**Ceiling-rail inspection robot for cable tunnels**

**Who needs it**
- Integrators who equip power-cable tunnels for grid operators.
- It replaces walking rounds: a battery robot hangs from a ceiling rail, returns to stored stations and looks at joints, supports and walls by daylight camera and thermal camera.

**Volume**
- 100 robots a year, each with one rail length that gives at least 750 mm of travel for acceptance tests. Further lengths join on.

**Size and mass**
- At most 550 mm long and 350 mm wide, moving parts included.
- Everything within 600 mm of the ceiling, in every camera position.
- Robot without rail: at most 28 kg.

**Travel**
- 1 m/s, on slopes to 15 degrees, wet or dry.
- Bends and changes of slope down to 4 m radius.
- 24 V, 240 W, six hours' patrol per charge.

**Cameras**
- 2 kg with their housings.
- Endless pan at 40 degrees/s; tilt 90 degrees up and down at 30 degrees/s.
- Aim holds without power.

**Safety**
- No single broken running part may drop the robot.
- It slows for obstacles, stops on touch and stops before the rail's end.
- It holds on a slope without power; a dead robot can be pushed away.

**Surroundings**
- Damp, dust and dripping water; people in the aisle; no explosive zone.
- It reports smoke, methane, carbon monoxide, hydrogen sulphide and oxygen, and carries a loudspeaker.

**Fits to**
- Concrete ceiling with M10 anchors.
- The site's charging dock: two sprung shoes, 36 mm either side of the rail's centre, between rail and robot.

**Service**
- Camera head and electronics are reached from below, with the robot on its rail.

**Maker**
- A machine builder with welding, sheet metal, machining, printing, painting and electrical assembly; suppliers cast, mould, form, extrude, cut gears and plate.

**Design reasoning**

**Grip on a wet flange**

I start with the climb. I allow 25 kg, so the weight is 25 × 9.81 = 245 N. On 15 degrees, 63 N of it pulls downhill and 237 N presses on the rail. With some 27 N of rolling drag, still to be measured, I need 90 N at the treads.

A rack would never slip, but every rail length would need one, bent with the rail and in pitch across each joint. Friction is simpler if there is enough of it. At a wet friction of 0.3 the weight alone gives 71 N, which is too little. So two sprung rollers press on the flange from below. Their springs have a rate of about 7.5 N/mm and are squeezed 9.5 mm, which gives 2 × 7.5 × 9.5 = 143 N. The wheels now carry 380 N. Driving only two of four would use half of that, 57 N wet. Driving all four gives 114 N wet and 190 N at a friction of 0.5. All four are driven.

The rail is an I-section with the wheels on its lower flange. A C-section would shelter them, but it would also shut them in, and I want the drives outboard. The wheels are 60 mm, with 5 mm of urethane moulded on aluminium hubs. The rail leaves 72 mm between its flanges, so they clear the upper one by 12 mm.

Bogies would follow bends, but the wheelbase is only 270 mm. At 4 m radius the rail bows 135² / 8000 = 2.3 mm between the axles. The pinch bar has 3 mm of travel down and 4 mm up, and eight sprung guide arms take the sideways part, so the axles can be fixed.

Two 100 W servos at 3200 rpm give 0.3 N m each. Through 10:1 at 90% on a 30 mm radius that is 90 N a side, 180 N in all; I rate the pair at 150 N. Wheel speed is 320 rpm × π × 0.06 m = 60 m/min, or 1 m/s.

**A body on both sides of the rail**

Each servo is 174 mm long with gearbox, brake and encoder. It can't lie across a tower 73 mm wide, so both lie under the deck. A 15 mm belt rises to one wheel on each side, and a 9 mm belt links the second wheel to it. Slots in the motor plate tighten the first belt, and a bearing on an eccentric post tightens the second.

The deck is 7.94 mm 6061 plate, laser-cut, with its round holes made in a jig. Two 10 mm side plates stand on it, dowelled, with both housing bores milled in one set-up. Each wheel hangs outside its bearings. At 97 N and a 26 mm overhang the 12 mm axle sees 2.5 N m, or 15 MPa.

Four bent steel hooks reach over the flange with 5 mm of air. If the whole 245 N hung on one toe, the stress at the lower screw hole would be about 100 MPa, against 235 MPa yield. A 5 mm fall goes past yield and bends the hook, but mild steel still holds. The pinch springs push along for 4 mm, with 143 N falling to 83 N, so the fall brings 245 × 5 + 113 × 4 = 1680 N mm. Fully yielding, the hook resists with 1.5 × 235 / 100 × 245 = 864 N and gives 1680 / (864 − 245) = 2.7 mm, while its toe laps the flange by 15 mm.

Covers at 100 a year don't carry injection tools of this size. Shell and towers are vacuum-formed ABS, which asks for draft, large radii and holes trimmed afterwards. Plastic towers also let the two aerials stand inside. The lamp lenses are small, red and hollow, so moulding does suit them. Rail, electronics box and camera housings have constant sections and are extruded. Belt guards, kerbs and bumper clips are printed.

**Aiming without holding current**

A planetary gearbox would need a brake on each head axis. A single-start worm of module 1 and 16 mm pitch diameter has a lead angle of 3.6 degrees. With greased steel on bronze that should lock itself, and the motors can rest between moves. Half a stepper's 0.26 N m, times 50 teeth, at 38%, gives 2.5 N m. Two kilograms out of balance by 30 mm need 0.6 N m. In pan, 2 kg at 84 mm has 0.014 kg m², so starting the turn takes even less. Both axes use the same motor, worm, wheel, bracket, encoder and board.

The wheel is hobbed straight through, without a throat. It tolerates a small height error, but it bears on a smaller patch, so wear needs an endurance run.

Power and data cross the endless pan axis in an 18-way slip ring inside the 25 mm stainless shaft. Tilt needs none: the camera leads hang in a loop and enter the hollow tilt shaft through a window. A pin in a groove stops tilt at 95 degrees.

**Drips, leads and work from below**

The deck roofs the shell and covers its foam-taped rim, so drips run off outside. Kerbs stand round the belt windows. Power board, computer and radio sit in a box closed with gaskets and cable glands. They ride on one tray, wired on the bench and slid in with the gland plate. Gas and smoke modules, speaker and fan sit behind filtered vents.

The battery is 24 V × 20 Ah = 480 Wh, or 80 W for six hours. Computer, radio, cameras and sensors take about 21 W. The rest is for travel, head, lamps, brakes and converter losses.

Two brass contacts on the deck, 72 mm apart, meet the dock's shoes. A service socket charges by hand, and its other two pins lift the brakes.

The order of building follows access. Wheel units go on the side plates and those on the deck; then come belts and servos, box and battery, the pan drive on four pillars, the shell, the head and the tower covers. The finished robot runs onto the rail's open end, and the buffers are bolted on last. For service the head comes off first, by two M5 screws, and unplugs itself. The shell then drops after four M4 screws and the four upper clip screws, with slack in its looms.

**Stopping**

A ranger at each end slows the robot to 0.04 m/s from 1 m before an obstacle. Behind each sponge bumper a contact strip works after 1.2 mm. Allowing 50 ms for relay and brake adds 2 mm. An obstacle meets the clips after 3.4 mm, so only 0.2 mm is left. On a wet 15-degree descent it can coast up to 0.17 m/s in the delay, which takes 5 mm, and braking takes another 0.17² × 25 / (2 × 51) = 7 mm, so the bumper needs at least 12 mm of give behind the strip's working point before this stop is tested.

At the rail's end a row of three magnets opens the stop loop 400 mm before the buffer and holds it open from there on. From 1 m/s on the level, 194 N of grip stops 25 kg in 64 mm, plus 50 mm of delay: 114 mm. Downhill at 15 degrees it coasts up to 1.13 m/s, or 15.9 J, in the delay and needs about 178 mm, and on a wet level rail about 157 mm, so a single magnet 130 mm before the buffer would do only on a dry level rail. A wet 15-degree descent takes 15.9 / (114 − 63) + 0.05 = 0.36 m, and 0.44 m over a crest, where the grip is 104 N, so a row that ends there needs a fourth magnet. The buffers are sized for full speed, ½ × 25 × 1² = 12.5 J.

The two stop zones take 800 mm of travel. A 1400 mm rail would leave 60 mm between them, so the rail is 2150 mm long. Two hangers 1870 mm apart still carry it: with the robot's 245 N in the middle it sags 245 × 1870³ / (48 × 70 000 × 1 610 000) = 0.3 mm.

**Against the brief**

- Length: met, 483 mm over the bumpers.
- Width: met, about 310 mm, swept by the tilted camera housings.
- Depth below ceiling: met, 537 mm with the cameras at their lowest.
- Mass: met by estimate, 25 kg; to be weighed.
- Travel on the supplied length: met. The buffers allow 1610 mm, and the stop loop opens 400 mm before each, which leaves 810 mm. Fishplates take the next length, once the buffers and glued magnets at the joint are moved on.
- Speed and slope: met by calculation. Wet grip of 114 N, or 104 N over a crest of 4 m radius, against 90 N is to be tested.
- Radius: met, down to 3.5 m.
- 24 V and 240 W: not shown. The climb at 90 N and 1 m/s takes about 90 / (0.9 × 0.85) = 118 W, and electronics, head, lamps and brakes up to 4.6 A, or 110 W. Those 228 W rest on the drag, so the climb's draw is to be measured.
- Six hours: to be tested; it depends on the drag. If 80 W won't do, the battery must grow.
- Camera load and pan: met by calculation, 2 kg needing 0.6 of 2.5 N m, endless at 40 degrees/s. Cameras and housings are to be weighed.
- Tilt: met, 90 degrees each way at 30 degrees/s.
- Aim without power: to be tested under vibration.
- Broken running part: the hooks carry the resting weight; the 5 mm drop, which bends them, is to be tested before release.
- Obstacles: to be tested where the ranger sees them, once the bumper gives more; missed where it doesn't. The bumper can't absorb 1 m/s, and nothing senses touch on the head below it. This is the weakest point for people in the aisle.
- Rail end: met by calculation on the level. A wet 15-degree descent has 0.04 m to spare on a grip still to be tested, and over a crest it's missed without the fourth magnet.
- Holding on a slope: met by calculation. The brakes hold 2 × 0.4 × 10 / 0.03 = 267 N, so grip is the limit: 114 N in the wet, still to be tested, against a pull of 63 N.
- Pushing a dead robot: 24 V on the service socket lifts the brakes; the push is to be measured. On 15 degrees this frees a pull of 63 N, so a tether point must be added.
- Drips and dust: to be tested.
- Air readings and loudspeaker: fitted. Return to stations, by roller encoder and rail tags: accuracy to be tested.
- Ceiling anchors and dock: the 11 mm slots take M10, but the anchors' load in a buffer hit is to be worked out. The contacts lie on the 36 mm lanes; whether the shoes suit the 11 mm between contacts and rail, and the 6 mm under the rail's lips, is to be asked of the site.
- Service from below: met. With head and shell off, the electronics tray slides out sideways.

One more trade-off: the pan bearings' centres are only 13 mm apart, to keep the belly shallow. A full-speed buffer hit, 1 m/s stopped in about 10 mm, puts 2 × 50 × 143 / 13 = 1100 N on each from the cameras alone. The whole head's load must be checked against their static rating before that test, and the bearings set wider if it's over.

Next comes a change that the model below doesn't have yet, and it holds up the release: fit safety-rated scanners at both ends that slow the robot for anything ahead of body or head, and a touch-sensitive cover on the head that opens the stop loop. Coverage, current and mass are to be worked out.

design.py (build123d, millimetres) builds the pieces and their assembly, and ends with product, the parts list, where each made piece names the folder of its shop programs. Its other words: bodies: what moves as one, the first standing still; joins: how the copies of a body hold; joints: a tree, each at 0 in the pose drawn; stops: copies that meet at the end of a range; couples: gears, screws, belts and cables; springs: their two ends; cables: drawn only; order: each copy with the way it comes from, and how far; show: about six seconds of the product at work; stands: false if it is held, hung or bolted down; mounted: what a wall, door or bench holds; yearly: how many are made in a year; spec: the ratings, loads, sizes and flows of such a product; drives: what moves each axis; tools: tool points with their payload. Part 1 of 5:

FILE: design.py
"""Rail-hung tunnel inspection robot: a carriage on four wheels with a twin-pod pan-tilt head."""

import functools
import math

from build123d import *


# Carriage sizes: x across the rail, y along it, z up from the middle of the bumper.
PAN_POSE = 16

# Rail, 6063 I-section
RAIL_Z, RAIL_W, RAIL_H, RAIL_T, RAIL_TOP_W = 44, 80, 84, 6, 72
RAIL_LIP = (2, 5)  # under each edge of the lower flange, so that the guide tyres bear with their whole width
RAIL_GROOVE_X, RAIL_GROOVE = 25, (3, 1)
RAIL_FRONT, RAIL_REAR = -1440, 710  # one length of the route
FISHPLATE, FISHPLATE_PITCH, FISHPLATE_Z = (160, 28, 4.76), 40, 104  # a pair on the web takes the next length; the axles' screws pass under them
STOP_Y, STOP_D, STOP_L, STOP_CORE = (-1310, 680), 50, 38, 16  # end stops: two buffers take the 12 J of full speed in about 10 mm
LANE_X = 32.5  # the lane for magnets and tags, under the flange on the right; pads and pinch rollers leave it free over the guides' whole swing
LIMIT_X, LIMIT_Y, LIMIT_MAGNET, LIMIT_PITCH, LIMIT_ZONE = 32, -105, (10, 150, 5), 152, 400  # reed and field lie across the rail: up to 7 mT from three magnets in a row hold it open from 400 mm before each stop
TAG = (9, 25, 3)  # one on each length of rail
HANGER_Y, HANGER_H, HANGER_L, HANGER_T, HANGER_BOLT_X = (-1250, 620), 50, 60, 4.76, 22
HANGER_LEG, HANGER_WING, ANCHOR_X, ANCHOR_SLOT = 44, 108, 82, (30, 11)  # for two M10 ceiling anchors; the slots line the rail up, packers on the wings level it

# Shell and its fittings
HALF_W, BELLY = 150, -130
HALF_L = 230
SHELL_WALL, SHELL_R, DRAFT = 2.5, 24, 3
FACE_HALF, CHEEK_RUN = 131, 95
CHIN_Z, CHIN_SLOPE, BELLY_HALF, BILGE_SLOPE = -88, 35, 97, 48
NECK_HOLE, SHELL_SCREW_Y, SHELL_SCREW_Z, SHELL_SCREW_HOLE = 55, (-112, 112), -2, 5
SHELL_GASKET, SHELL_SEAM = (4, 3), 2  # foam tape between the shell's rim and the deck, which roofs it, and its squeezed height
SHELL_LUG, SHELL_LUG_SCREW, CLINCH_NUT = (24, 128, -10), (135, 6), (7.9, 2, 5.4, 0.9)  # the lug's width, inner end and foot
SHELL_GAP, TOWER_GAP = 0.1, 0.7  # inside the shell and at the side plates' ends, for the scatter of forming
RANGER_Z, RANGER_THREAD, RANGER_HEAD, RANGER_L, RANGER_BOSS, BEZEL_D, BEZEL_H = -85, 30, 38, 42, 58, 48, 7
VENT_W, VENT_H, VENT_PITCH_X, VENT_PITCH_Z, VENT_TOP, VENT_ROWS = 23, 3.4, 29, 7.5, -24, (6, 5, 5, 6)
FILTER, FILTER_Z = (118, 45, 5), -42  # behind the vents
LAMP_OUTLINE, LAMP_R = ((77, -71), (78, -114), (99, -114), (111, -58)), 5
LENS_PROUD, LENS_GAP = 1.2, 0.2
LENS_WALL, LENS_RIM, LENS_REACH, LENS_DRAFT = 2, 6, 53, 0.6
LENS_SCREW_Z, LENS_SCREW_TURN, LENS_BOSS = -61, 15, (6.5, 4)  # one screw beside each lamp, on the corner's blend
LAMP_AT, LAMP_BOARD, LAMP_POSTS, LAMP_POST_D, LAMP_PILOT = (92, -203, -76), (50, 22), 40, 5.5, (2.4, 9)
SWITCH_X, SWITCH_PLATE, SWITCH_AT, SWITCH_THREAD, SOCKET_AT, SOCKET_THREAD = 52, (29, 52, 2), 7, 19, -17, 8
PANEL, PANEL_UP = (290, 44, 2), 37
BUMPER_H, BUMPER_T, BUMPER_SIDE_T, BUMPER_RETURN, BUMPER_R = 15, 11, 6, 88, 9
BUMPER_RELIEF, BUMPER_FREE, BUMPER_GROOVE = 2.2, 32, 5.3  # room for the contact strip right round both corners
CLIP_X, CLIP_W, CLIP_H, CLIP_T, CLIP_SCREW_Z, CLIP_ROOM = 94, 9, 40, 1.5, 16, 6
RIBBON_H, RIBBON_T, RIBBON_LEAD_X = 14, 2, 70  # contact strip behind the bumper

# Towers
TOWER_IN, TOWER_OUT, TOWER_TOP, TOWER_HALF, TOWER_LEAN, TOWER_SIDE_LEAN = 76, 149, 121, 212, 16, 4
TOWER_FACE_OUT, TOWER_CHEEK, TOWER_R, TOWER_WALL = 131, 18, 10, 2.5
TOWER_SCREW_Y, TOWER_SEAM, TOWER_WASHER = (-100, 0, 100), 0.4, 0.8  # the washers as squeezed

# Frame
DECK_TOP, DECK_T, SIDE_T = 20, 7.94, 10
SIDE_SCREW_Y, SIDE_DOWEL_Y, DOWEL_D, DOWEL_DEPTH = (-185, -75, -25, 25, 75, 185), (-55, 55), 6, 10.5
DOWEL_SLOT = 8  # each side plate's second dowel lies in a slot of the deck, and only sets its direction
SIDE_X, SIDE_OUT, DECK_UNDER = TOWER_IN + SIDE_T / 2, TOWER_IN + SIDE_T, DECK_TOP - DECK_T
SHELL_RIM = DECK_UNDER - SHELL_SEAM

# Wheel stations, as distances from the rail's centre plane
WHEEL_Y, WHEEL_D, WHEEL_RIM, WHEEL_IN, WHEEL_OUT = 135, 60, 50, 16, 40
AXLE_D, AXLE_COLLAR, AXLE_END, WHEEL_KEY_AT, AXLE_KEY = 12, 16, 134, 29, (4, 16, 2.5, 1.8)
HOUSING_IN, HOUSING_D, HOUSING_FLANGE, HOUSING_FLANGE_T, HOUSING_PCD = 50, 36, 56, 6, 46
WHEEL_HUB_HOLES = (6, 34, 9)  # count, circle and size of the lightening holes
WHEEL_BEARING = (12, 28, 8)  # 6001
CIRCLIP_GROOVE = (11.5, 1.1)  # DIN 471 12 x 1
AXLE_WAIST, AXLE_LAND, AXLE_RAMP = 11.8, 2, 1  # relieved between the two bearing seats
TREAD_Z = RAIL_Z + RAIL_T
WHEEL_Z, HOUSING_OUT = TREAD_Z + WHEEL_D / 2, SIDE_OUT + HOUSING_FLANGE_T
HOOK_Y, HOOK_W, HOOK_T, HOOK_TOE, HOOK_Z, HOOK_SCREW_Z = 50, 36, 4.76, 25, (TREAD_Z + 5, 99), (78, 91)
LIFT_PAD, LIFT_PAD_HOLES, LIFT_PAD_SUNK, LIFT_PAD_BEVEL = (40, 24, 23), 12, 13, 2  # 1 mm under the rail at each axle

# Travel drives: HTD 5M belts, 24 teeth on all shafts. On each side a servo drives one wheel, and a link belt the other
BELT_PITCH, BELT_W, BELT_TEETH, PULLEY_TEETH, BELT_X = 5, 15, 70, 24, 108
LINK_W, LINK_TEETH, LINK_X, LINK_KEY = 9, 133, 126, (4, 10, 2.5, 1.8)
PULLEY_PLAY, PULLEY_FLANGE, PULLEY_HUB = 2, (42, 1.5), (27, 8)
PULLEY_R, BELT_BACK, BELT_ROOT = PULLEY_TEETH * BELT_PITCH / (2 * math.pi), 1.17, 0.57  # the pitch line, and the belt's back and tooth root from it
TENSION_BEARING, TENSION_POST_D, TENSION_THROW, TOMMY_HOLE = (17, 35, 10), 22, 4, (4, 8, 20)  # 6003, on a post that turns off centre on its screw
LINK_SLOPE = 11.1  # of the lower run, at which the belt has its length
BELT_CENTRES = (BELT_TEETH - PULLEY_TEETH) * BELT_PITCH / 2
SERVO_SQUARE, SERVO_PILOT, SERVO_PCD, SERVO_PARTS = 60, 50, 70, (58, 66, 32, 18)  # lengths of gearbox, motor, brake and encoder
SERVO_END, SERVO_KEY_AT = 126, 115
SERVO_SOCKETS = (0, -26)  # power and encoder, from the rail's centre plane
MOTOR_PLATE, MOTOR_PLATE_T, MOTOR_PLATE_SCREW, BELT_TAKE_UP, BELT_WINDOW = (72, 36), 10, 26, 4, (19, 48)
KERB_WALL, KERB_H = 2, 8  # keeps water on the deck out of the belt windows
GUARD_X, GUARD_R, GUARD_WALL, GUARD_BEVEL = (99, 129.5), 24, 2, 4  # the hood round each servo's pulley and belt; its bevel clears the shell's lug
GUARD_EAR, GUARD_SCREW = (14, 10, 3), (106, 31)

# Guide and pinch rollers
ROLLER_D, ROLLER_W, ROLLER_CORE, ROLLER_SQUEEZE = 20, 10, 12, 0.1
GUIDE_PIVOT, GUIDE_SPRING, GUIDE_REACH, GUIDE_W, GUIDE_H, GUIDE_POCKET = 18, 20, 34, 14, 17.8, 4
GUIDE_TAIL, GUIDE_TIP, GUIDE_NOSE = (14, -12), 3.5, 5  # the tail meets the side plate as the arm swings in, the nose as it swings out
GUIDE_CRANK = 8  # the roller stands so much nearer the rail than the pivot
GUIDE_BUSH, GUIDE_FLANGE = (8, 6), (12, 1)
GUIDE_COIL = dict(wire=1, outer=8, active_coils=7, free_length=25, fitted_length=17)
PINCH_RIGHT, PINCH_LEFT = 9, 12  # the bar's sides from the rail's centre plane; the left one takes the odometer's screws
PINCH_BAR, PINCH_GAP, PINCH_POST, PINCH_SPRING, PINCH_SEAT = (PINCH_RIGHT + PINCH_LEFT, 74, 16), 3, 28, 13.5, 12
PINCH_COIL = dict(wire=1.6, outer=14, active_coils=4, free_length=25.5, fitted_length=16)
PIVOT_D, PINCH_HOLE, PINCH_COUNTERBORE, SPRING_ROOM = 6, 6.3, 11, 0.5
GUIDE_X, GUIDE_Z = (RAIL_W + ROLLER_D) / 2 - ROLLER_SQUEEZE + GUIDE_CRANK, DECK_TOP + GUIDE_FLANGE[1] + GUIDE_H / 2

# Battery and electronics under the deck, and sensors above it
SHEET_T, BAY_HALF, BAY_EAR, BAY_SCREW_X, BAY_SCREW_Y = 1.52, 115, 134, 127, 30
BATTERY, BATTERY_Y, BATTERY_PAD, TRAY_LIP = (222, 76, 68), -49, (50, 60, 4), 16
TRAY_WINDOW = (44, 20)  # over the slip ring's screws
PACK_SOCKETS = [(96, -15), (-96, -15)]  # output and charge
BOX_X, BOX_Y, BOX_L, BOX_W, BOX_H, BOX_WALL, BOX_R, BOX_BOSS = -25, 44, 224, 92, 68, 2.5, 3, 10
BOX_SPACER, BOX_SCREW_X, BOX_GASKET, BOX_BACK_T, BOX_RIB = (8, 2), 35, 1.2, 3.04, (2.5, 2, 0.5)  # the rib's reach and thickness, and the tray's play under it
BOX_GASKET_FREE = 1.5  # EPDM of 40 Shore A, soft enough to stay squeezed between the corner screws
GLAND_PLATE_T, GLAND_LEAD, GLAND, SIGNAL_GLAND = 6.35, 1.5, (12, 7, 15, 21, 7), (16, 8, 19, 25, 10)  # thread and its length, across flats, height and bore
GLAND_ROWS = ((28, 23), (32, -9))  # each row's pitch, and its height from the box's middle: an open spanner swings 100 degrees or more on every cap nut
RACK_T, RACK_W, RACK_REAR, RACK_FLANGE_W, RACK_FLANGES, RACK_SCREW = 3.04, 86, -135, 70, (14, -3), (17.5, -9)  # the tray that slides into the box
RACK_TAB, RACK_NECK = 14, 9  # its two front tabs stand between the lower glands
BOARD_T, BOARD_HOLE, BOARD_STAND, POWER_BOARD, POWER_BOARD_X, POWER_HOLES = 1.6, 3.2, 6, (100, 82), 29, (46, 31)
POWER_PLUGS = {"battery": (32, 0), "front drive": (28, -20), "rear drive": (28, 20), "front trunk": (-12, -36), "rear trunk": (-12, 36), "head": (-24, 16), "computer": (-45, 0), "radio": (-36, 24)}
COMPUTER, COMPUTER_X, COMPUTER_HOLES, RADIO, RADIO_Z, RADIO_HOLES = (90, 72, 26), -70, (41, 32), (70, 44, 14), 5.5, 28
AERIAL_AT, AERIAL_H = (108, 110), 75
VENT_PLATE_Y, VENT_PLATE, VENT_UNIT_X, VENT_UNIT_Z, VENT_UNIT_HOLES, VENT_SCREW = 214, (124, 19, -64), 29, -41, (33, 32), (55, 202)
VENT_OPENING, VENT_UNIT, SPEAKER_FLANGE, SPEAKER_DEPTH = 37, (40, 40, 10), 1, 18
JUNCTION, JUNCTION_HOLES, JUNCTION_Y, BELLY_JUNCTION_Y, BONDED_FOOT = (90, 30), 38, 185, 143, (16, 1.5)
JUNCTION_PLUGS = {"right": (20, -10), "left": (-20, -10), "bus 1": (-22, 0), "bus 2": (-7, 0), "bus 3": (8, 0), "stop": (24, 0),
                  "left lamp": (-34, 10), "right lamp": (34, 10), "speaker": (-24, 10), "pack": (-15.5, 10), "service": (11, 10), "switch": (24, 10)}
READER, READER_AT, READER_HOLES, READER_EAR, READER_LEAD = (40, 25, 10), (28, 178), 25, 3, -13
LIMIT_SWITCH, LIMIT_HOLES = (32, 14, 7), 11
CHARGE_BLOCK, CHARGE_Y, CHARGE_HOLES, CHARGE_SUNK, CHARGE_WINDOW = (94, 24, 10), -162, 16, 4.5, 14
CONTACT_X = 36
CHARGE_COLLAR = (13.6, 9.5)  # lines the deck's hole, and stands out under it
CONTACT_HEAD, CONTACT_FLATS, CONTACT_SHANK, CONTACT_TIP, CONTACT_PLAY = (16, 3), 13, (8, -5), -22, 0.2  # the site's sprung charging shoes sweep the two lanes
CONTACT_WASHER, CONTACT_NUT, CONTACT_THREAD_TOP = (5.3, 10, 1), (5, 8, 2.5), -8
TERMINAL_RING, TERMINAL_NECK, TERMINAL_SLEEVE = (5.3, 9.5, 0.8), (3.4, 7.3), (4.9, 10.5, 2)  # the sleeve's diameter, length and height
ODOMETER, ODOMETER_RING, ODOMETER_GAP, ODOMETER_SCREW, ODOMETER_LEAD_Y = (15, 20, 15), (11, 18, 3), 1.8, (22, 4), 105  # on the left pinch roller, which is neither driven nor braked
P_CLIP, P_CLIP_SCREW, P_CLIP_END, CLIP_POST = (6, 10, 1.2), 11, 16, (40, 6)  # the loom, and the band's width and thickness; the post's length and stud
TRUNK_X, TRUNK_CLIP_X, TRUNK_CLIP_Y, CHARGE_CLIP = 134, 62, (-93, 140), (-68, -122)
LEAD_BUSH = (8, 10, 8)  # bore, hole and length of the slit bush that guards leads in metal
GROMMET = (3, 11.2, 7)  # squeezed by a seventh in the deck's holes
SERVO_DRIVER, SERVO_DRIVER_Y, SERVO_DRIVER_HOLES = (88, 40, 26), (42, 86), 49  # the front servo's and the rear one's, both behind the pan drive

# Worm drive of both head axes. z is the wheel's axis, x points to the worm, y to the motor
MODULE, WHEEL_TEETH, GEAR_FACE, GEAR_HUB, GEAR_BACKLASH = 1, 50, 10, (36, 11), 0.04
WORM_PITCH_D, WORM_HALF, WORM_ROOT_GAP, WORM_HUB, WORM_SET_SCREW = 16, 11, 0.68, (13, 22), 17.5
WORM_X, LEAD = (MODULE * WHEEL_TEETH + WORM_PITCH_D) / 2, math.pi * MODULE
PAD, BRACKET_BASE, BRACKET_X, BRACKET_TOP, BRACKET_SCREW = -24, 5, (26, 53), 20, (47, 12)
BRACKET_POCKET = (9, 1)  # diameter and depth of two pockets in the bracket's underside, over the tips of the pan base's screws
MOTOR_FACE, MOTOR_WALL, LUG, LUG_W, KEEPER_SCREW = 29, 5, (-28, -19), 26, 15
KEEPER_T, KEEPER_NIP = 3.04, 0.1  # the worm's bearing stands proud of its lug, so that the keeper clamps it
STEPPER, STEPPER_HOLES, STEPPER_PILOT, STEPPER_SHAFT = (42.3, 34), 31, 22, (5, 24)  # NEMA 17
WORM_BEARING, HEAD_BEARING, HEAD_BALL = (8, 22, 7), (25, 42, 9), 5  # 608, 6905
SHAFT_D, SHAFT_BORE, SHAFT_COLLAR, SHAFT_KEY, GEAR_KEY_AT = 25, 15, 30, (5, 12, 3, 2.3), -4
RING_D, RING_W, ENCODER_X, ENCODER_HOLES = 50, 4, -33, 8
AXIS_BOARD, AXIS_HOLES = (58, 38), (25, 15)
AXIS_PLUGS = {"supply": (-25, 0), "motor": (8, 15), "encoder": (-12, -15), "onward": (-12, 15)}

# Pan base in the belly
PAN_GEAR_Z, PAN_FLANGE, PAN_FLANGE_T, PAN_PCD, PAN_NOSE, PAN_BOSS = -87, 110, 7.5, 80, 52, 49
PAN_UPPER_Z, PAN_LOWER_Z, PAN_SEAL, PAN_NUT, PAN_SHAFT_TOP = -109, -122, (30, 42, 7), (38, 9), -73
PAN_PLATE, PAN_PLATE_T, PILLAR_AT, PILLAR_D, PAN_BOARD_AT = (186, 216), 4.76, (68, 98), 12, (-73, 2)
BRIDGE_POST, BRIDGE_H, BRIDGE_T = (-22, 40), 40, 3.04
SLIP_RING, SLIP_FLANGE, SLIP_HOLES = (12.5, 22, 10), 4, 11  # the capsule's diameter, and the lengths of stator and rotor under the flange
SLEEVE_BORE, SLEEVE_L = 10, 8  # the rotor floats in the shaft on a silicone sleeve
COUPLING_D, COUPLING_FLATS, COUPLING_L, COUPLING_FLANGE = 15, 13.5, 23, (18, 2)  # round panel connectors of size 2B: M15 x 1 with two flats
COUPLING_SEAT, COUPLING_SCREW_Z = (15.2, 25), 19.5  # the socket lies in the shaft's end, with a set screw on each flat, over its solid back
PLUG_NOSE, PLUG_THREAD, PLUG_TAIL, PLUG_NUT = (12, 11), 7, (11, 4), (17, 2.5)
HOLDER_D, HOLDER_SLOT, HOLDER_FLOAT = 24, (44, 12, 5.8), 0.3  # the plug floats in the head's roof, so that it finds the socket as the neck slides home
PAN_PAD_Z = PAN_GEAR_Z + PAD
PAN_PLATE_TOP = PAN_PAD_Z - PAN_FLANGE_T

# Head: x is the tilt axis, the cameras look along -y
PAN_Y, TILT_Z = -48, -254
NECK_L, NECK_W, NECK_R, NECK_H, NECK_FOOT = 60, 52, 3, 36, (50, 8)  # a square-cornered block on a round foot
NECK_PCD, NECK_PILOT, NECK_KEY_Z, NECK_SCREW_Z, NECK_SCREW_SEAT, NECK_FLOOR, HUB_SCREW_SEAT, HUB_SUNK = 42, (32, 4), 13, 29, 19.5, 10, 17.5, 4
HEAD_HALF, HEAD_DEPTH, HEAD_TOP, HEAD_BOTTOM, HEAD_WALL, COVER_T = 37, 72, 86, -56, 7, 6
HEAD_ROOF, BADGE_Z, BADGE_D, BADGE_THREAD, BADGE_HOLE = (8, 20), 46, 18, 12, 12.2
BAND_Z, BAND_H, BAND_PROUD, BAND_GROOVE = -3, 50, 4, (8, 3)  # the band across the front, and the groove above and below it
COVER_SCREWS = [(way * y, z) for way in (-1, 1) for y, z in ((54, HEAD_TOP - HEAD_WALL / 2), (HEAD_DEPTH - HEAD_WALL / 2, 15), (54, HEAD_BOTTOM + HEAD_WALL / 2))]
COVER_SPIGOT, TILT_BEARING_X, TILT_SEAL, TILT_PAD, TILT_BOARD_AT = 2, 22, (25, 35, 4), (-42, 53, 28), (-28, 57)
TILT_HALF, TILT_WINDOW, HUB_D, HUB_T, HUB_PCD, HUB_PILOT = 54, (13.5, LEAD_BUSH[1]), 52, 10, 41, (32, 6)
WAVE_WASHER, WAVE_GAP, WAVE_NIP = (35, 41.6, 0.5), 2, 0.15  # takes up the tilt shaft's end play
TILT_PIN, TILT_PIN_AT, TILT_GROOVE, PRY_NOTCH = (4, 14), 22, (5, 3.5, 94), (8, 1.5, HEAD_DEPTH + 1, -10)  # the groove's width, depth and reach each way
POD_X, POD_W, POD_H, POD_SIDE, POD_R, POD_TUBE, POD_FACE_T, POD_BACK_T, POD_GASKET = 84, 72, 102, 78, 6, 164, 10, 4, 0.8
POD_WALL, POD_SCREW, POD_PORT_R, POD_BEVEL, BREATHER_Z = 3, (30, 34), 4.5, 2, 21
TIE_ROD, TIE_ROD_IN, TIE_CHANNEL = 180, 5, (3.8, 2.4)  # four rods, set blind in the face, run in open channels of the tube to nuts on the back
WINDOW, GLASS, GLASS_SEAT, GLASS_RING = 36, (42, 3), 2.5, (38, 2, 1.6)  # O-ring bore, cord and squeezed height
GLASS_BORE, WINDOW_BEVEL = GLASS[0] + 0.4, 1
CAMERA_BELOW, CAMERA_TRAY, CAMERA_SCREWS, TRAY_SCREW = 24, (54, 22, 70), (25, 55), (22, 15)
FRAME_HALF, POD_IN = HEAD_HALF - COVER_T, POD_X - POD_W / 2

# Metric screws: pitch, clearance hole, and head diameter, height and key
PITCH = {3: 0.5, 4: 0.7, 5: 0.8, 6: 1, 10: 1.5}
CLEAR = {3: 3.4, 4: 4.5, 5: 5.5, 6: 6.6, 10: 11}
COUNTERSINK = {4: 9, 5: 11.3, 6: 13.5}
CAP_HEAD = {3: (5.5, 3, 2.5), 4: (7, 4, 3), 5: (8.5, 5, 4), 6: (10, 6, 5), 10: (16, 10, 8)}
BUTTON_HEAD = {3: (5.7, 1.65, 2), 4: (7.6, 2.2, 2.5), 5: (9.5, 2.75, 3), 6: (10.5, 3.3, 4)}
LOCK_NUT = {3: (5.5, 2.4, 4), 5: (8, 4.7, 6.2), 6: (10, 5.2, 7), 10: (16, 8.4, 11.4)}  # across flats, hexagon and whole height
THREAD_DEPTH = {"box": 14, "clip": 9, "side plate": 14, "tower": 10, "motor plate": 10, "axle": 10, "worm": 8, "pillar": 14,
                "cover": 8, "bracket": 8, "encoder": 6, "board": 5, "pod": 5.5}  # of the blind threads
SLIP_FIT, BOND_GAP, LEAD_IN, RUBBER_GRIP = 0.03, 0.08, 0.5, 0.2
SEAT_GRIP, SHAFT_GRIP = 0.02, 0.005  # N7 bores for the wheels and k5 shafts; the wheel and head bearings are sealed, with C3 play, which their numbers leave out

MIN = (Align.CENTER, Align.CENTER, Align.MIN)
MAX = (Align.CENTER, Align.CENTER, Align.MAX)
CUT = Mode.SUBTRACT


def sin(degrees):
    return math.sin(math.radians(degrees))


def cos(degrees):
    return math.cos(math.radians(degrees))


def tan(degrees):
    return math.tan(math.radians(degrees))


def frame(origin, z_dir, x_dir=None):
    return Plane(origin, x_dir=x_dir, z_dir=z_dir).location


def up(x, y, z):
    return Pos(x, y, z)


def down(x, y, z):
    return Pos(x, y, z) * Rot(180, 0, 0)


def corners(x, y):
    return [(a * x, b * y) for a in (-1, 1) for b in (-1, 1)]


def mirrored(place):
    """The same place on the other side of the rail."""
    (x, y, z), (a, b, c) = place.position, Plane(place).z_dir
    return frame((-x, y, z), (-a, b, c))


def on_blend(one, other, z, turn):
    """A place on the shell's blend between two facets, turned so far from the first."""
    first, second = Plane(one), Plane(other)
    centre = first.offset(-SHELL_R).intersect(second.offset(-SHELL_R)).intersect(Plane.XY.offset(z))
    normal = first.z_dir.rotate(Axis((0, 0, 0), first.z_dir.cross(second.z_dir)), turn)
    return frame(centre + normal * SHELL_R, normal)


def square_on(circle):
    """Four points on a bolt circle, at 45 degrees."""
    return corners(circle / 2 * cos(45), circle / 2 * cos(45))


# ---- Places. A screw's place is the face that its head bears on, with z out of the hole.
BODY = Pos(0, 0, -TILT_Z - HEAD_BOTTOM)
PAIR = [Rot(0, 0, 0), Rot(0, 0, 180)]  # right and left, or front and rear
FACE = frame((0, -HALF_L, 0), (0, -cos(DRAFT), -sin(DRAFT)), (1, 0, 0))
RANGER = FACE * Pos(0, RANGER_Z, 0)
CHIN = frame((SWITCH_X, -HALF_L - CHIN_Z * tan(DRAFT) + (CHIN_Z - BELLY) / tan(CHIN_SLOPE) / 2, (CHIN_Z + BELLY) / 2), (0, -sin(CHIN_SLOPE), -cos(CHIN_SLOPE)), (1, 0, 0))
BILGE = frame((BELLY_HALF, 0, BELLY), (sin(BILGE_SLOPE), 0, -cos(BILGE_SLOPE)), (0, 1, 0))
FLANK = frame((HALF_W, 0, 0), (cos(DRAFT), 0, -sin(DRAFT)), (0, 1, 0))
CHEEK_TURN = math.degrees(math.atan2(HALF_W - FACE_HALF, CHEEK_RUN))
CHEEK = frame((FACE_HALF, -HALF_L, 0), (cos(CHEEK_TURN), -sin(CHEEK_TURN), -tan(DRAFT)))
TOWER_ROOF = frame((TOWER_IN, 0, TOWER_TOP), (sin(DRAFT), 0, cos(DRAFT)), (cos(DRAFT), 0, -sin(DRAFT)))
CLIPS = [end * FACE * Pos(x, 0, 0) for end in PAIR for x in (CLIP_X, -CLIP_X)]
LAMPS = [end * frame((side * LAMP_AT[0], LAMP_AT[1], LAMP_AT[2]), (0, -1, 0), (1, 0, 0)) for side in (1, -1) for end in PAIR]
LENS_SCREW = on_blend(FACE, CHEEK, LENS_SCREW_Z, LENS_SCREW_TURN)
LENS_SCREWS = [end * screw for screw in (LENS_SCREW, mirrored(LENS_SCREW)) for end in PAIR]
SHELL_LUGS = [side * Pos(0, y, 0) for side in PAIR for y in SHELL_SCREW_Y]
SHELL_SCREW = FLANK * Pos(0, SHELL_SCREW_Z, 0)
SHELL_SCREWS = [lug * SHELL_SCREW for lug in SHELL_LUGS]
LUG_HOLES = [down(SHELL_LUG_SCREW[0], way * SHELL_LUG_SCREW[1], DECK_UNDER) for way in (-1, 1)]
LUG_SCREWS = [lug * hole for lug in SHELL_LUGS for hole in LUG_HOLES]
TOWER_SCREWS = [TOWER_ROOF * Pos(SIDE_T / 2, y, 0) for y in TOWER_SCREW_Y]
AXLES = [frame((0, y, WHEEL_Z), (1, 0, 0), (0, 0, 1)) for y in (-WHEEL_Y, WHEEL_Y)]
STATIONS = [side * axle for axle in AXLES for side in PAIR]  # two with a servo, two linked to them
SERVOS = [station * Pos(-BELT_CENTRES, 0, 0) for station in STATIONS[:2]]
LINK = frame((0, 0, WHEEL_Z), (1, 0, 0), (0, 1, 0))  # midway between the axles; x runs along the rail and y up
TENSION_R = TENSION_BEARING[1] / 2 + BELT_BACK
TENSION_DROP = (PULLEY_R + TENSION_R - WHEEL_Y * sin(LINK_SLOPE)) / cos(LINK_SLOPE)
TENSIONERS = [side * LINK * Pos(0, -TENSION_DROP, SIDE_OUT) for side in PAIR]
TENSION_THREAD = TENSIONERS[0] * Pos(TENSION_THROW, 0, 0)
LIFT_PADS = [up(0, y, DECK_TOP) for y in (-WHEEL_Y, WHEEL_Y)]
LIFT_PAD_SCREWS = [pad * Pos(x, 0, 0) for pad in LIFT_PADS for x in (-LIFT_PAD_HOLES, LIFT_PAD_HOLES)]
BELT_WINDOWS = [side * Pos(BELT_X, -WHEEL_Y) for side in PAIR]
GUARD_SCREWS = [side * down(GUARD_SCREW[0], way * GUARD_SCREW[1] - WHEEL_Y, DECK_UNDER) for side in PAIR for way in (-1, 1)]
GUIDE_ROWS = [(wheel + way * GUIDE_PIVOT, way) for wheel in (-WHEEL_Y, WHEEL_Y) for way in (-1, 1)]
GUIDES = [side * Pos(GUIDE_X, y, GUIDE_Z) * Rot(90 - 90 * way, 0, 0) for side in PAIR for y, way in GUIDE_ROWS]
GUIDE_POSTS = [side * up(GUIDE_X, y, DECK_TOP) for side in PAIR for y, _ in GUIDE_ROWS]
GUIDE_PLUGS = [frame((SIDE_OUT, y + way * GUIDE_SPRING, GUIDE_Z), (1, 0, 0)) for y, way in GUIDE_ROWS]
GUIDE_COILS = [guide * frame((GUIDE_W / 2 - GUIDE_POCKET, GUIDE_SPRING, 0), (1, 0, 0)) for guide in GUIDES]
PINCH_POSTS = [side * up(0, PINCH_POST, DECK_TOP) for side in PAIR]
PINCH_COILS = [side * up(0, PINCH_SPRING, DECK_TOP) for side in PAIR]
PINCH_AXLES = [side * frame((x, 0, RAIL_Z - ROLLER_D / 2 + ROLLER_SQUEEZE), (1, 0, 0)) for side, x in zip(PAIR, (PINCH_RIGHT, PINCH_LEFT))]
ROLLERS = [side * up(GUIDE_X - GUIDE_CRANK, y + way * GUIDE_REACH, GUIDE_Z + GUIDE_H / 2) for side in PAIR for y, way in GUIDE_ROWS] + PINCH_AXLES
HOOK_SCREWS = [frame((TOWER_IN, y, z), (-1, 0, 0)) for y in (-HOOK_Y, HOOK_Y) for z in HOOK_SCREW_Z]
SIDE_SCREWS = [side * down(SIDE_X, y, DECK_UNDER) for side in PAIR for y in SIDE_SCREW_Y]
MOTOR_PLATE_SCREWS = [side * up(SIDE_OUT + MOTOR_PLATE_T / 2, -WHEEL_Y + y, DECK_TOP) for side in PAIR for y in (-MOTOR_PLATE_SCREW, MOTOR_PLATE_SCREW)]
TRAY_SCREWS = [down(x, BATTERY_Y + y, DECK_UNDER) for x, y in corners(BAY_SCREW_X, BAY_SCREW_Y)]
TRAY_FLOOR = DECK_UNDER - BATTERY_PAD[2] - BATTERY[2] - SHEET_T
BOX_Z, BOX_CORNER = DECK_UNDER - BOX_SPACER[1] - BOX_H / 2, ((BOX_W - BOX_BOSS) / 2, (BOX_H - BOX_BOSS) / 2)
BOX = Pos(BOX_X, BOX_Y, BOX_Z) * Rot(0, 0, 90)
BOX_SCREWS = [up(x, BOX_Y + y, DECK_TOP) for x, y in corners(BOX_SCREW_X, BOX_CORNER[0])]
BOX_ENDS = [frame((BOX_X + way * BOX_L / 2, BOX_Y, BOX_Z), (way, 0, 0), (0, way, 0)) for way in (1, -1)]  # with the glands, and blind; y is up
GLAND_PLATE = BOX_ENDS[0] * Pos(0, 0, BOX_GASKET)
GLAND_HOLES = [(k * pitch, z) for pitch, z in GLAND_ROWS for k in (-1, 0, 1)]
SIGNAL_HOLE = GLAND_HOLES.pop(4)
GLANDS = [GLAND_PLATE * Pos(y, z, GLAND_PLATE_T) for y, z in (*GLAND_HOLES, SIGNAL_HOLE)]  # front drive, battery, rear drive, the two trunks, and the four thin leads
RACK_UNDER, RACK_FRONT = BOX_Z - BOX_H / 2 + BOX_BOSS, GLAND_PLATE.position.X
RACK_TOP, RACK_HOLES = RACK_UNDER + RACK_T, [(way * RACK_SCREW[0], RACK_SCREW[1]) for way in (-1, 1)]
RACK_SCREWS = [GLAND_PLATE * down(y, z, -RACK_T) for y, z in RACK_HOLES]
POWER_POSTS = [up(POWER_BOARD_X + x, BOX_Y + y, RACK_TOP) for x, y in corners(*POWER_HOLES)]
COMPUTER_SCREWS = [up(COMPUTER_X + x, BOX_Y + y, RACK_TOP) for x, y in corners(*COMPUTER_HOLES)]
RADIO_AT = frame((RACK_REAR + RACK_T, BOX_Y, BOX_Z + RADIO_Z), (1, 0, 0), (0, 1, 0))
RADIO_SCREWS = [RADIO_AT * down(x, 0, -RACK_T) for x in (-RADIO_HOLES, RADIO_HOLES)]
VENT_SCREWS = [end * down(x, -VENT_SCREW[1], DECK_UNDER) for end in PAIR for x in (-VENT_SCREW[0], VENT_SCREW[0])]
VENT_UNITS = [end * frame((x, SHEET_T - VENT_PLATE_Y, VENT_UNIT_Z), (0, 1, 0), (1, 0, 0)) for end in PAIR for x in (-VENT_UNIT_X, VENT_UNIT_X)]
VENT_UNIT_SCREWS = [unit * Pos(k * pitch / 2, k * pitch / 2) for unit, pitch in zip(VENT_UNITS, 2 * VENT_UNIT_HOLES) for k in (-1, 1)]  # the first two hold the speaker
JUNCTIONS = [end * foot for foot in (down(0, -JUNCTION_Y, DECK_UNDER), up(0, -BELLY_JUNCTION_Y, BELLY + SHELL_WALL + SHELL_GAP)) for end in PAIR]  # under the deck, and in the shell
JUNCTION_POSTS = [junction * Pos(x, 0, 0) for junction in JUNCTIONS for x in (-JUNCTION_HOLES, JUNCTION_HOLES)]
LIMIT = up(LIMIT_X, LIMIT_Y, DECK_TOP)
LIMIT_SCREWS = [LIMIT * Pos(x, 0, 0) for x in (-LIMIT_HOLES, LIMIT_HOLES)]
TAG_READER = up(*READER_AT, DECK_TOP) * Rot(0, 0, 90)
READER_SCREWS = [TAG_READER * Pos(x, 0, 0) for x in (-READER_HOLES, READER_HOLES)]
ODOMETER_Y, ODOMETER_Z = (ODOMETER_RING[1] + ODOMETER[1]) / 2 + ODOMETER_GAP, DECK_TOP + PINCH_GAP + PINCH_BAR[2] / 2
ODOMETER_AT, ODOMETER_X = frame((-PINCH_LEFT, ODOMETER_Y, ODOMETER_Z), (-1, 0, 0), (0, 0, 1)), -PINCH_LEFT - ODOMETER[2] / 2
ODOMETER_HOLES = [(way * ODOMETER_SCREW[1], ODOMETER_SCREW[0] - ODOMETER_Y) for way in (-1, 1)]
CHARGE_SCREWS = [up(x, CHARGE_Y, DECK_TOP) for x in (-CHARGE_HOLES, CHARGE_HOLES)]
CONTACTS = [up(x, CHARGE_Y, DECK_TOP) for x in (-CONTACT_X, CONTACT_X)]
GROMMETS = [TAG_READER * Pos(READER_LEAD, 0, 0), up(ODOMETER_X, ODOMETER_LEAD_Y, DECK_TOP), LIMIT]
TRUNK_Y = JUNCTION_Y + JUNCTION_PLUGS["right"][1]
CLIP_POSTS = [frame((x, y, DECK_UNDER), (0, 0, -1), toward) * Pos(P_CLIP_SCREW, 0, 0) for way, along in zip((-1, 1), TRUNK_CLIP_Y)
              for x, y, toward in ((TRUNK_X, along, (-1, 0, 0)), (TRUNK_CLIP_X, way * TRUNK_Y, (0, way, 0)))]
P_CLIPS = [post * Pos(0, 0, CLIP_POST[0]) for post in CLIP_POSTS] + [frame((*CHARGE_CLIP, DECK_UNDER), (0, 0, -1), (0, -1, 0)) * Pos(P_CLIP_SCREW, 0, 0)]
AERIALS = [side * up(*AERIAL_AT, DECK_TOP) for side in PAIR]
STOPS = [frame((0, y, WHEEL_Z), (1, 0, 0)) for y in STOP_Y]
STOP_REACH = WHEEL_Y + (WHEEL_D + STOP_D) / 2
TRAVEL = [STOP_Y[0] + STOP_REACH, STOP_Y[1] - STOP_REACH]
HANGERS = [up(0, y, RAIL_Z + RAIL_H) for y in HANGER_Y]
HANGER_BOLTS = [hanger * Pos(x, 0, 0) for hanger in HANGERS for x in (-HANGER_BOLT_X, HANGER_BOLT_X)]
FISHPLATE_SEAT = frame((RAIL_T / 2, 0, FISHPLATE_Z), (1, 0, 0), (0, 1, 0))
FISHPLATE_ROW = [(k - 1.5) * FISHPLATE_PITCH for k in range(4)]
FISHPLATE_SCREWS, FISHPLATE_THREADS = ([up(x, 0, FISHPLATE[2]) for x in FISHPLATE_ROW[k::2]] for k in (0, 1))
FISHPLATES = [Pos(0, RAIL_FRONT, 0) * side * FISHPLATE_SEAT for side in PAIR]
SPLICE_HOLES = [Pos(0, (RAIL_FRONT if y > 0 else RAIL_REAR) + y, 0) * FISHPLATE_SEAT for y in FISHPLATE_ROW]
PAN = Pos(0, PAN_Y, 0)
HEAD = PAN * Pos(0, 0, TILT_Z) * Rot(0, 0, PAN_POSE)
PAN_GEAR, TILT_GEAR = Pos(0, 0, PAN_GEAR_Z), frame((0, 0, 0), (1, 0, 0), (0, 1, 0))
GEARS = [PAN * PAN_GEAR, HEAD * TILT_GEAR]
WORM = frame((WORM_X, 0, 0), (0, 1, 0), (-1, 0, 0))
STEPPER_AT = frame((WORM_X, MOTOR_FACE, 0), (0, -1, 0), (1, 0, 0))
LUG_END = frame((WORM_X, LUG[0], 0), (0, -1, 0), (1, 0, 0))
BRACKET_SCREWS = [up(BRACKET_SCREW[0], y, PAD) for y in (-BRACKET_SCREW[1], BRACKET_SCREW[1])]
BRACKET_POCKETS = [down(x, y, PAD) for x, y in square_on(PAN_PCD) if x > 0]
ENCODER_SCREWS = [up(ENCODER_X, y, PAD) for y in (-ENCODER_HOLES, ENCODER_HOLES)]
BRIDGE_POSTS = [up(BRIDGE_POST[0], y, PAN_PAD_Z) for y in (-BRIDGE_POST[1], BRIDGE_POST[1])]
DRIVERS = [up(0, y, PAN_PLATE_TOP) * end for y, end in zip(SERVO_DRIVER_Y, PAIR)]
DRIVER_SCREWS = [driver * Pos(x, 0, 0) for driver in DRIVERS for x in (-SERVO_DRIVER_HOLES, SERVO_DRIVER_HOLES)]
PAN_BOARD = up(*PAN_BOARD_AT, PAN_PLATE_TOP) * Rot(0, 0, 90)
TILT_BOARD = frame((COVER_SPIGOT - FRAME_HALF, *TILT_BOARD_AT), (1, 0, 0), (0, 1, 0))
AXIS_BOARDS = [PAN_BOARD, HEAD * TILT_BOARD]
HEAD_SIDES = [frame((0, 0, 0), (way, 0, 0), (0, 0, 1)) for way in (-1, 1)]  # z runs outward along the tilt axis, x is up
PODS = [HEAD * side * Pos(-POD_X, 0, 0) for side in PAIR]
POD_FRONTS = [HEAD * frame((x, -POD_TUBE / 2, 0), (0, -1, 0), (1, 0, 0)) for x in (-POD_X, POD_X)]
POD_REARS = [HEAD * frame((x, POD_TUBE / 2, 0), (0, 1, 0), (-1, 0, 0)) for x in (-POD_X, POD_X)]
POD_FACES = [front * Pos(0, 0, POD_GASKET) for front in POD_FRONTS]


# ---- Features and sketches that several pieces share
def tapped(d, depth):
    """A blind thread, drilled three pitches deeper."""
    CounterBoreHole((d - PITCH[d]) / 2, d / 2, depth, depth + 3 * PITCH[d])


def countersunk(d, depth):
    CounterSinkHole(CLEAR[d] / 2, COUNTERSINK[d] / 2, depth, 90)


def counterbored(d, sunk, depth):
    CounterBoreHole(CLEAR[d] / 2, CAP_HEAD[d][0] / 2 + 0.5, sunk, depth)


def chamfered(profile):
    """The corners (diameter, z) of a turned outline; a third number chamfers that corner."""
    points = []
    for k, (d, z, *size) in enumerate(profile):
        for near in (profile[k - 1], profile[(k + 1) % len(profile)]) if size else ():
            share = size[0] / math.hypot((near[0] - d) / 2, near[1] - z)
            points.append((d + (near[0] - d) * share, z + (near[1] - z) * share))
        points += [] if size else [(d, z)]
    return points


def half_section(profile):
    with BuildSketch(Plane.XZ) as half:
        Polygon(*[(d / 2, z) for d, z in chamfered(profile)], align=None)
    return half.sketch


def ring_profile(bore, outside, length, edge=0.3):
    return [(bore, 0, edge), (outside, 0, edge), (outside, length, edge), (bore, length, edge)]


def keyseat_outline(key, shaft, z):
    """The floor of a closed keyway on the +x side of a shaft, DIN 6885 form A."""
    width, length, deep, _ = key
    with BuildSketch(Plane.YZ.offset(shaft / 2 - deep)) as seat:
        with Locations((0, z)):
            SlotOverall(length, width, rotation=90)
    return seat.sketch


def keyseat(key, shaft, z):
    extrude(keyseat_outline(key, shaft, z), amount=key[0], mode=CUT)


def keyway(key, bore):
    """A broached keyway on the +x side of a bore."""
    Box(bore / 2 + key[3], key[0], 400, align=(Align.MIN, Align.CENTER, Align.CENTER), mode=CUT)


def bent_section(path, thickness, radius, plane):
    """Bent sheet seen on edge: path is the outside of an L or U, or one face of a hat, and the metal lies to its left."""
    ways = [(Vector(b) - Vector(a)).normalized() for a, b in zip(path, path[1:])]
    lefts = [Vector(-way.Y, way.X) for way in ways]
    other = [Vector(p) + left * thickness for p, left in zip(path, [lefts[0], *((a + b) / (1 + a.dot(b)) for a, b in zip(lefts, lefts[1:])), lefts[-1]])]
    with BuildSketch(plane) as edge:
        Polygon(*path, *[(p.X, p.Y) for p in other[::-1]], align=None)
        for k in range(1, len(path) - 1):
            inner, outer = (other[k], Vector(path[k]))[::1 if ways[k - 1].cross(ways[k]).Z > 0 else -1]
            fillet(edge.vertices().sort_by_distance(inner)[0], radius)
            fillet(edge.vertices().sort_by_distance(outer)[0], radius + thickness)
    return edge.sketch


def blended(facets, radius, inset):
    """The body behind its facets (point, outward normal), alike at both ends, with every edge blended; inset moves the skin inward."""
    with BuildPart() as body:
        Box(1000, 1000, 1000)
        for (x, y, z), (a, b, c) in facets:
            for end in (1, -1) if abs(b) > 1e-9 else (1,):
                split(bisect_by=Plane((x, end * y, z), z_dir=(a, end * b, c)).offset(-radius), keep=Keep.BOTTOM)
        offset(amount=radius - inset, kind=Kind.ARC)
    return body.part


def facet(place):
    return tuple(Plane(place).origin), tuple(Plane(place).z_dir)


# ---- Covers
@functools.cache
def hull(inset=0.0):
    """The lower body's skin, running on above the deck."""
    sides = [facet(FLANK), facet(BILGE), facet(CHEEK)]
    both = [((way * x, y, z), (way * a, b, c)) for (x, y, z), (a, b, c) in sides for way in (1, -1)]
    return blended([*both, facet(FACE), facet(CHIN), facet(down(0, 0, BELLY)), facet(up(0, 0, DECK_TOP + 3 * SHELL_R))], SHELL_R, inset)


@functools.cache
def shell_form(inset=0.0):
    """The lower body with a round boss under the ranger at each end."""
    with BuildPart() as boss:
        with BuildSketch(Plane(RANGER).offset(-inset)):
            with Locations((0, 20)):
                SlotCenterToCenter(40, RANGER_BOSS - 2 * inset, rotation=90)
        extrude(amount=-70)
        fillet(boss.faces().sort_by(Axis.Y)[0].edges(), 2 * SHELL_WALL - inset)
    with BuildPart() as form:
        add(hull(inset))
        with Locations(*PAIR):
            add(boss.part)
    return form.part


def hull_plan(z, inset=0.0):
    """The body's outline at a height, laid on the XY plane."""
    return Pos(0, 0, -z) * hull(inset).solid().split(Plane.XY.offset(z), Keep.BOTTOM).faces().sort_by(Axis.Z)[-1]


def lamp_outline(grow=0.0):
    with BuildSketch() as lamp:
        Polygon(*LAMP_OUTLINE, align=None)
        fillet(lamp.vertices(), LAMP_R)
        if grow:
            offset(amount=grow)
    return lamp.sketch


def vent_places():
    return [((k - (len(VENT_ROWS) - 1) / 2) * VENT_PITCH_X, VENT_TOP - row * VENT_PITCH_Z) for k, rows in enumerate(VENT_ROWS) for row in range(rows)]


def face_windows():
    """The two lamp windows and the ranger's hole, seen along the rail."""
    with BuildSketch() as windows:
        add(lamp_outline())
        mirror(about=Plane.YZ)
        with Locations((0, RANGER.position.Z)):
            Circle(RANGER_THREAD / 2 + 0.4)
    return windows.sketch


def shell_holes():
    """Place and diameter of each drilled hole."""
    screws = [(screw, CLEAR[3]) for screw in [clip * Pos(0, -CLIP_SCREW_Z, 0) for clip in CLIPS] + LENS_SCREWS]
    leads = [(end * FACE * Pos(RIBBON_LEAD_X, 0, 0), 6) for end in PAIR]
    controls = [(CHIN * Pos(0, SWITCH_AT, 0), SWITCH_THREAD + 0.5), (CHIN * Pos(0, SOCKET_AT, 0), SOCKET_THREAD + 0.3)]
    return [(screw, SHELL_SCREW_HOLE) for screw in SHELL_SCREWS] + screws + leads + controls


def make_shell():
    with BuildPart() as shell:
        add(shell_form())
        add(shell_form(SHELL_WALL), mode=CUT)
        split(bisect_by=Plane.XY.offset(SHELL_RIM), keep=Keep.BOTTOM)
        with BuildSketch(*[Plane(end * Plane.XZ.offset(HALF_L + 5).location) for end in PAIR]):
            add(face_windows())
            with Locations(*vent_places()):
                SlotOverall(VENT_W, VENT_H)
        extrude(amount=-60, mode=CUT)
        with Locations((0, PAN_Y, BELLY)):
            Cylinder(NECK_HOLE / 2, 4 * SHELL_WALL, mode=CUT)
        for d in sorted({d for _, d in shell_holes()}):
            with Locations(*[place for place, size in shell_holes() if size == d]):
                Cylinder(d / 2, 4 * SHELL_WALL, mode=CUT)
    return shell.part


def make_shell_gasket():
    width, high = SHELL_GASKET
    with BuildPart() as gasket:
        with BuildSketch(Plane.XY.offset(DECK_UNDER - high)):
            add(hull_plan(DECK_UNDER, 2 * SHELL_GAP))
            add(hull_plan(DECK_UNDER, 2 * SHELL_GAP + width), mode=CUT)
        extrude(amount=high, dir=(0, 0, 1))
    return gasket.part

def make_shell_lug():
    """Hangs the shell under the deck; its leg follows the flank's draft."""
    width, inner, foot = SHELL_LUG
    flank = HALF_W - (SHELL_WALL + SHELL_GAP) / cos(DRAFT)
    path = [(flank + z * tan(DRAFT), z) for z in (foot, DECK_UNDER)] + [(inner, DECK_UNDER)]
    with BuildPart() as lug:
        extrude(bent_section(path, SHEET_T, 2, Plane.XZ), amount=width / 2, both=True)
        with Locations(*LUG_HOLES):
            Hole(CLEAR[4] / 2, SHEET_T)
        with Locations(SHELL_SCREW * Pos(0, 0, -SHELL_WALL)):
            Hole(CLINCH_NUT[2] / 2, 2 * SHEET_T)
    return lug.part


def make_filter_mat():
    with BuildPart() as mat:
        with BuildSketch():
            RectangleRounded(*FILTER[:2], 3)
        extrude(amount=FILTER[2])
    return mat.part


@functools.cache
def tower_form(inset=0.0):
    """A tower's skin, running on toward the rail and below the deck."""
    cheek = (TOWER_FACE_OUT, (TOWER_FACE_OUT - TOWER_IN) * tan(DRAFT) - TOWER_HALF, DECK_TOP)
    return blended([
        ((TOWER_IN, -TOWER_HALF, DECK_TOP), (tan(DRAFT), -1, tan(TOWER_LEAN))),
        (cheek, (1, -tan(TOWER_CHEEK), tan(TOWER_SIDE_LEAN))),
        ((TOWER_OUT, 0, DECK_TOP), (1, 0, tan(TOWER_SIDE_LEAN))),
        facet(TOWER_ROOF),
        ((TOWER_IN - 3 * TOWER_R, 0, 0), (-1, 0, 0)),
        ((TOWER_OUT, 0, DECK_TOP - 1.5 * TOWER_R), (tan(2 * DRAFT), 0, -1))], TOWER_R, inset)


def make_tower_cover():
    with BuildPart() as cover:
        add(tower_form())
        add(tower_form(TOWER_WALL), mode=CUT)
        split(bisect_by=Plane.XY.offset(DECK_TOP + TOWER_SEAM))
        split(bisect_by=Plane.YZ.offset(TOWER_IN))
        with Locations(*TOWER_SCREWS):
            Cylinder(CLEAR[4] / 2, 4 * TOWER_WALL, mode=CUT)
    return cover.part


def lamp_prism(grow, start, end):
    """The lamp's outline from one y to another, drafted toward the second."""
    return extrude(Plane.XZ.offset(-start) * lamp_outline(grow), amount=abs(end - start), dir=(0, math.copysign(1, end - start), 0), taper=LENS_DRAFT, mode=Mode.PRIVATE)


@functools.cache
def lens_moulding():
    """A hollow cap that fills the lamp window; its rim is bonded and screwed inside the shell and carries the lamp board on two posts."""
    seat, back = SHELL_WALL + SHELL_GAP, LENS_REACH - HALF_L
    boss = (LENS_SCREW * Pos(0, 0, -LENS_BOSS[0])).position
    with BuildPart() as rim:
        add(lamp_prism(LENS_RIM, -HALF_L, back))
        add(hull(seat + LENS_WALL), mode=CUT)
        with Locations(LAMPS[0]), GridLocations(LAMP_POSTS, 0, 2, 1):
            Cone(LAMP_POST_D / 2, LAMP_POST_D / 2 + 30 * tan(LENS_DRAFT), 30, align=MIN)
        with Locations(frame(boss + Vector(0, LENS_BOSS[1], 0), (0, -1, 0))):
            Cone(LAMP_POST_D / 2 + 0.5, LAMP_POST_D / 2 + 0.5 + 30 * tan(LENS_DRAFT), 30, align=MIN)
        add(hull(seat), mode=Mode.INTERSECT)
    with BuildPart() as hollow:
        add(lamp_prism(-LENS_GAP - LENS_WALL, back, -HALF_L))
        add(hull(LENS_WALL - LENS_PROUD), mode=Mode.INTERSECT)
    with BuildPart() as lens:
        add(lamp_prism(-LENS_GAP, back, -HALF_L))
        add(hull(-LENS_PROUD), mode=Mode.INTERSECT)
        add(hull(seat + LENS_WALL / 2), mode=CUT)
        add(rim.part)
        add(hollow.part, mode=CUT)
        with Locations(LAMPS[0]), GridLocations(LAMP_POSTS, 0, 2, 1):
            Cone(LAMP_PILOT[0] / 2, LAMP_PILOT[0] / 2 - LAMP_PILOT[1] * tan(LENS_DRAFT), LAMP_PILOT[1], align=MIN, mode=CUT)
    return lens.part


def make_right_lens():
    with BuildPart() as lens:
        add(lens_moulding())
        with Locations(LENS_SCREW):
            Hole(LAMP_PILOT[0] / 2, 2 * LENS_BOSS[0])
    return lens.part


def make_left_lens():
    with BuildPart() as lens:
        add(mirror(make_right_lens(), Plane.YZ, mode=Mode.PRIVATE))
    return lens.part


def make_side_panel():
    with BuildPart() as panel:
        with BuildSketch():
            RectangleRounded(*PANEL[:2], 12)
        extrude(amount=PANEL[2])
    return panel.part


def make_switch_plate():
    with BuildPart() as plate:
        with BuildSketch():
            with Locations((0, -2)):
                RectangleRounded(*SWITCH_PLATE[:2], 2)
            for y, thread in ((SWITCH_AT, SWITCH_THREAD), (SOCKET_AT, SOCKET_THREAD)):
                with Locations((0, y)):
                    Circle(thread / 2 + 0.15, mode=CUT)
        extrude(amount=SWITCH_PLATE[2])
    return plate.part


BEZEL = [(RANGER_THREAD + 0.4, 0), (BEZEL_D, 0), (BEZEL_D, BEZEL_H, 1), (RANGER_HEAD + 0.3, BEZEL_H, 0.3), (RANGER_HEAD + 0.3, 2), (RANGER_THREAD + 0.4, 2)]


def make_ranger_bezel():
    with BuildPart() as bezel:
        revolve(half_section(BEZEL))
    return bezel.part


def make_bumper():
    """A flat bar of skinned sponge rubber, returned along both cheeks. It works the contact strip after 1.2 mm, and gives 2.2 mm more before an obstacle meets the clips in their grooves."""
    plan, ahead = hull_plan(BUMPER_H / 2), (Align.CENTER, Align.MAX)
    face = plan.bounding_box().min.Y
    cheek = [(FACE_HALF + BUMPER_SIDE_T + (y - face) * tan(CHEEK_TURN), y) for y in (face - BUMPER_T, 0)]
    with BuildSketch() as relief:
        add(hull_plan(BUMPER_H / 2, -BUMPER_RELIEF))
        with Locations((0, BUMPER_FREE - HALF_L)):
            Rectangle(4 * HALF_W, HALF_L, align=ahead, mode=Mode.INTERSECT)
    with BuildPart() as bumper:
        with BuildSketch(Plane.XY.offset(-BUMPER_H / 2)) as outline:
            Polygon(*cheek, *[(-x, y) for x, y in cheek[::-1]], align=None)
            fillet(outline.vertices().group_by(Axis.Y)[0], BUMPER_R)
            add(plan, mode=CUT)
            add(relief.sketch, mode=CUT)
            with Locations((0, BUMPER_RETURN - HALF_L)):
                Rectangle(4 * HALF_W, HALF_L, align=ahead, mode=Mode.INTERSECT)
            with Locations((0, face - BUMPER_GROOVE)), GridLocations(2 * CLIP_X, 0, 2, 1):
                Rectangle(CLIP_W + 1, BUMPER_T, align=ahead, mode=CUT)
        extrude(amount=BUMPER_H)
    return bumper.part


def make_bumper_clip():
    with BuildPart() as clip:
        with BuildSketch(Plane.YZ) as side:
            Rectangle(CLIP_H, CLIP_T + 1, align=(Align.CENTER, Align.MIN))
            Rectangle(BUMPER_H + 2 * CLIP_T + 1, CLIP_ROOM + CLIP_T, align=(Align.CENTER, Align.MIN))
            fillet(side.vertices().group_by(Axis.Y)[-1], CLIP_T)
            Rectangle(BUMPER_H + 1, CLIP_ROOM, align=(Align.CENTER, Align.MIN), mode=CUT)
        extrude(amount=CLIP_W / 2, both=True)
        with GridLocations(0, 2 * CLIP_SCREW_Z, 1, 2):
            Cylinder(CLEAR[3] / 2, 10, mode=CUT)
    return clip.part


# ---- Rail
def rail_section():
    with BuildSketch() as section:
        Rectangle(RAIL_W, RAIL_T, align=(Align.CENTER, Align.MIN))
        Rectangle(RAIL_T, RAIL_H, align=(Align.CENTER, Align.MIN))
        with GridLocations(RAIL_W - RAIL_LIP[0], 0, 2, 1):
            Rectangle(*RAIL_LIP, align=(Align.CENTER, Align.MAX))
        with Locations((0, RAIL_H)):
            Rectangle(RAIL_TOP_W, RAIL_T, align=(Align.CENTER, Align.MAX))
        fillet([v for v in section.vertices() if abs(abs(v.X) - RAIL_T / 2) < 0.1 and 0 < v.Y < RAIL_H], 3)
        fillet([v for v in section.vertices() if abs(v.X) > RAIL_TOP_W / 2 - 1], 0.5)
        with GridLocations(2 * RAIL_GROOVE_X, 0, 2, 1):
            Ellipse(RAIL_GROOVE[0] / 2, RAIL_GROOVE[1], mode=CUT)
    return section.sketch


def make_rail():
    with BuildPart() as rail:
        with BuildSketch(Plane.XZ.offset(-RAIL_REAR)):
            with Locations((0, RAIL_Z)):
                add(rail_section())
        extrude(amount=RAIL_REAR - RAIL_FRONT)
        with Locations(*STOPS):
            Cylinder(CLEAR[10] / 2, 2 * RAIL_T, mode=CUT)
        with Locations(*HANGER_BOLTS, *SPLICE_HOLES):
            Hole(CLEAR[6] / 2, RAIL_T + 1)
    return rail.part


def make_fishplate():
    """Countersunk and tapped by turns, so that two alike screw to each other through the web, with nothing standing out toward the wheels."""
    with BuildPart() as plate:
        with BuildSketch():
            RectangleRounded(*FISHPLATE[:2], 4)
        extrude(amount=FISHPLATE[2])
        with Locations(*FISHPLATE_SCREWS):
            countersunk(6, FISHPLATE[2])
        with Locations(*FISHPLATE_THREADS):
            Hole(3, FISHPLATE[2])
    return plate.part


def make_hanger():
    """A hat, with its anchors out beside the rail where a drill and a spanner reach them."""
    wing = HANGER_H - HANGER_T
    path = [(-HANGER_WING, wing), (-HANGER_LEG, wing), (-HANGER_LEG, 0), (HANGER_LEG, 0), (HANGER_LEG, wing), (HANGER_WING, wing)]
    with BuildPart() as hanger:
        extrude(bent_section(path, HANGER_T, 6, Plane.XZ), amount=HANGER_L / 2, both=True)
        with Locations((0, 0, HANGER_T)), GridLocations(2 * HANGER_BOLT_X, 0, 2, 1):
            Hole(CLEAR[6] / 2, HANGER_T)
        with BuildSketch(Plane.XY.offset(wing)), GridLocations(2 * ANCHOR_X, 0, 2, 1):
            SlotOverall(*ANCHOR_SLOT)
        extrude(amount=HANGER_T, mode=CUT)
    return hanger.part


# ---- Frame
DECK_THREADS = {
    4: [*TRAY_SCREWS, *LUG_SCREWS, *VENT_SCREWS, *READER_SCREWS, *CHARGE_SCREWS, *LIFT_PAD_SCREWS, *LIMIT_SCREWS, *GUARD_SCREWS, *CLIP_POSTS, P_CLIPS[-1]],
    5: [*GUIDE_POSTS, *PINCH_POSTS]}
DECK_HOLES = {CLEAR[5]: MOTOR_PLATE_SCREWS, 6.5: AERIALS, LEAD_BUSH[1]: GROMMETS, CHARGE_WINDOW: CONTACTS}
JUNCTION_THREADS = JUNCTION_POSTS[:4]
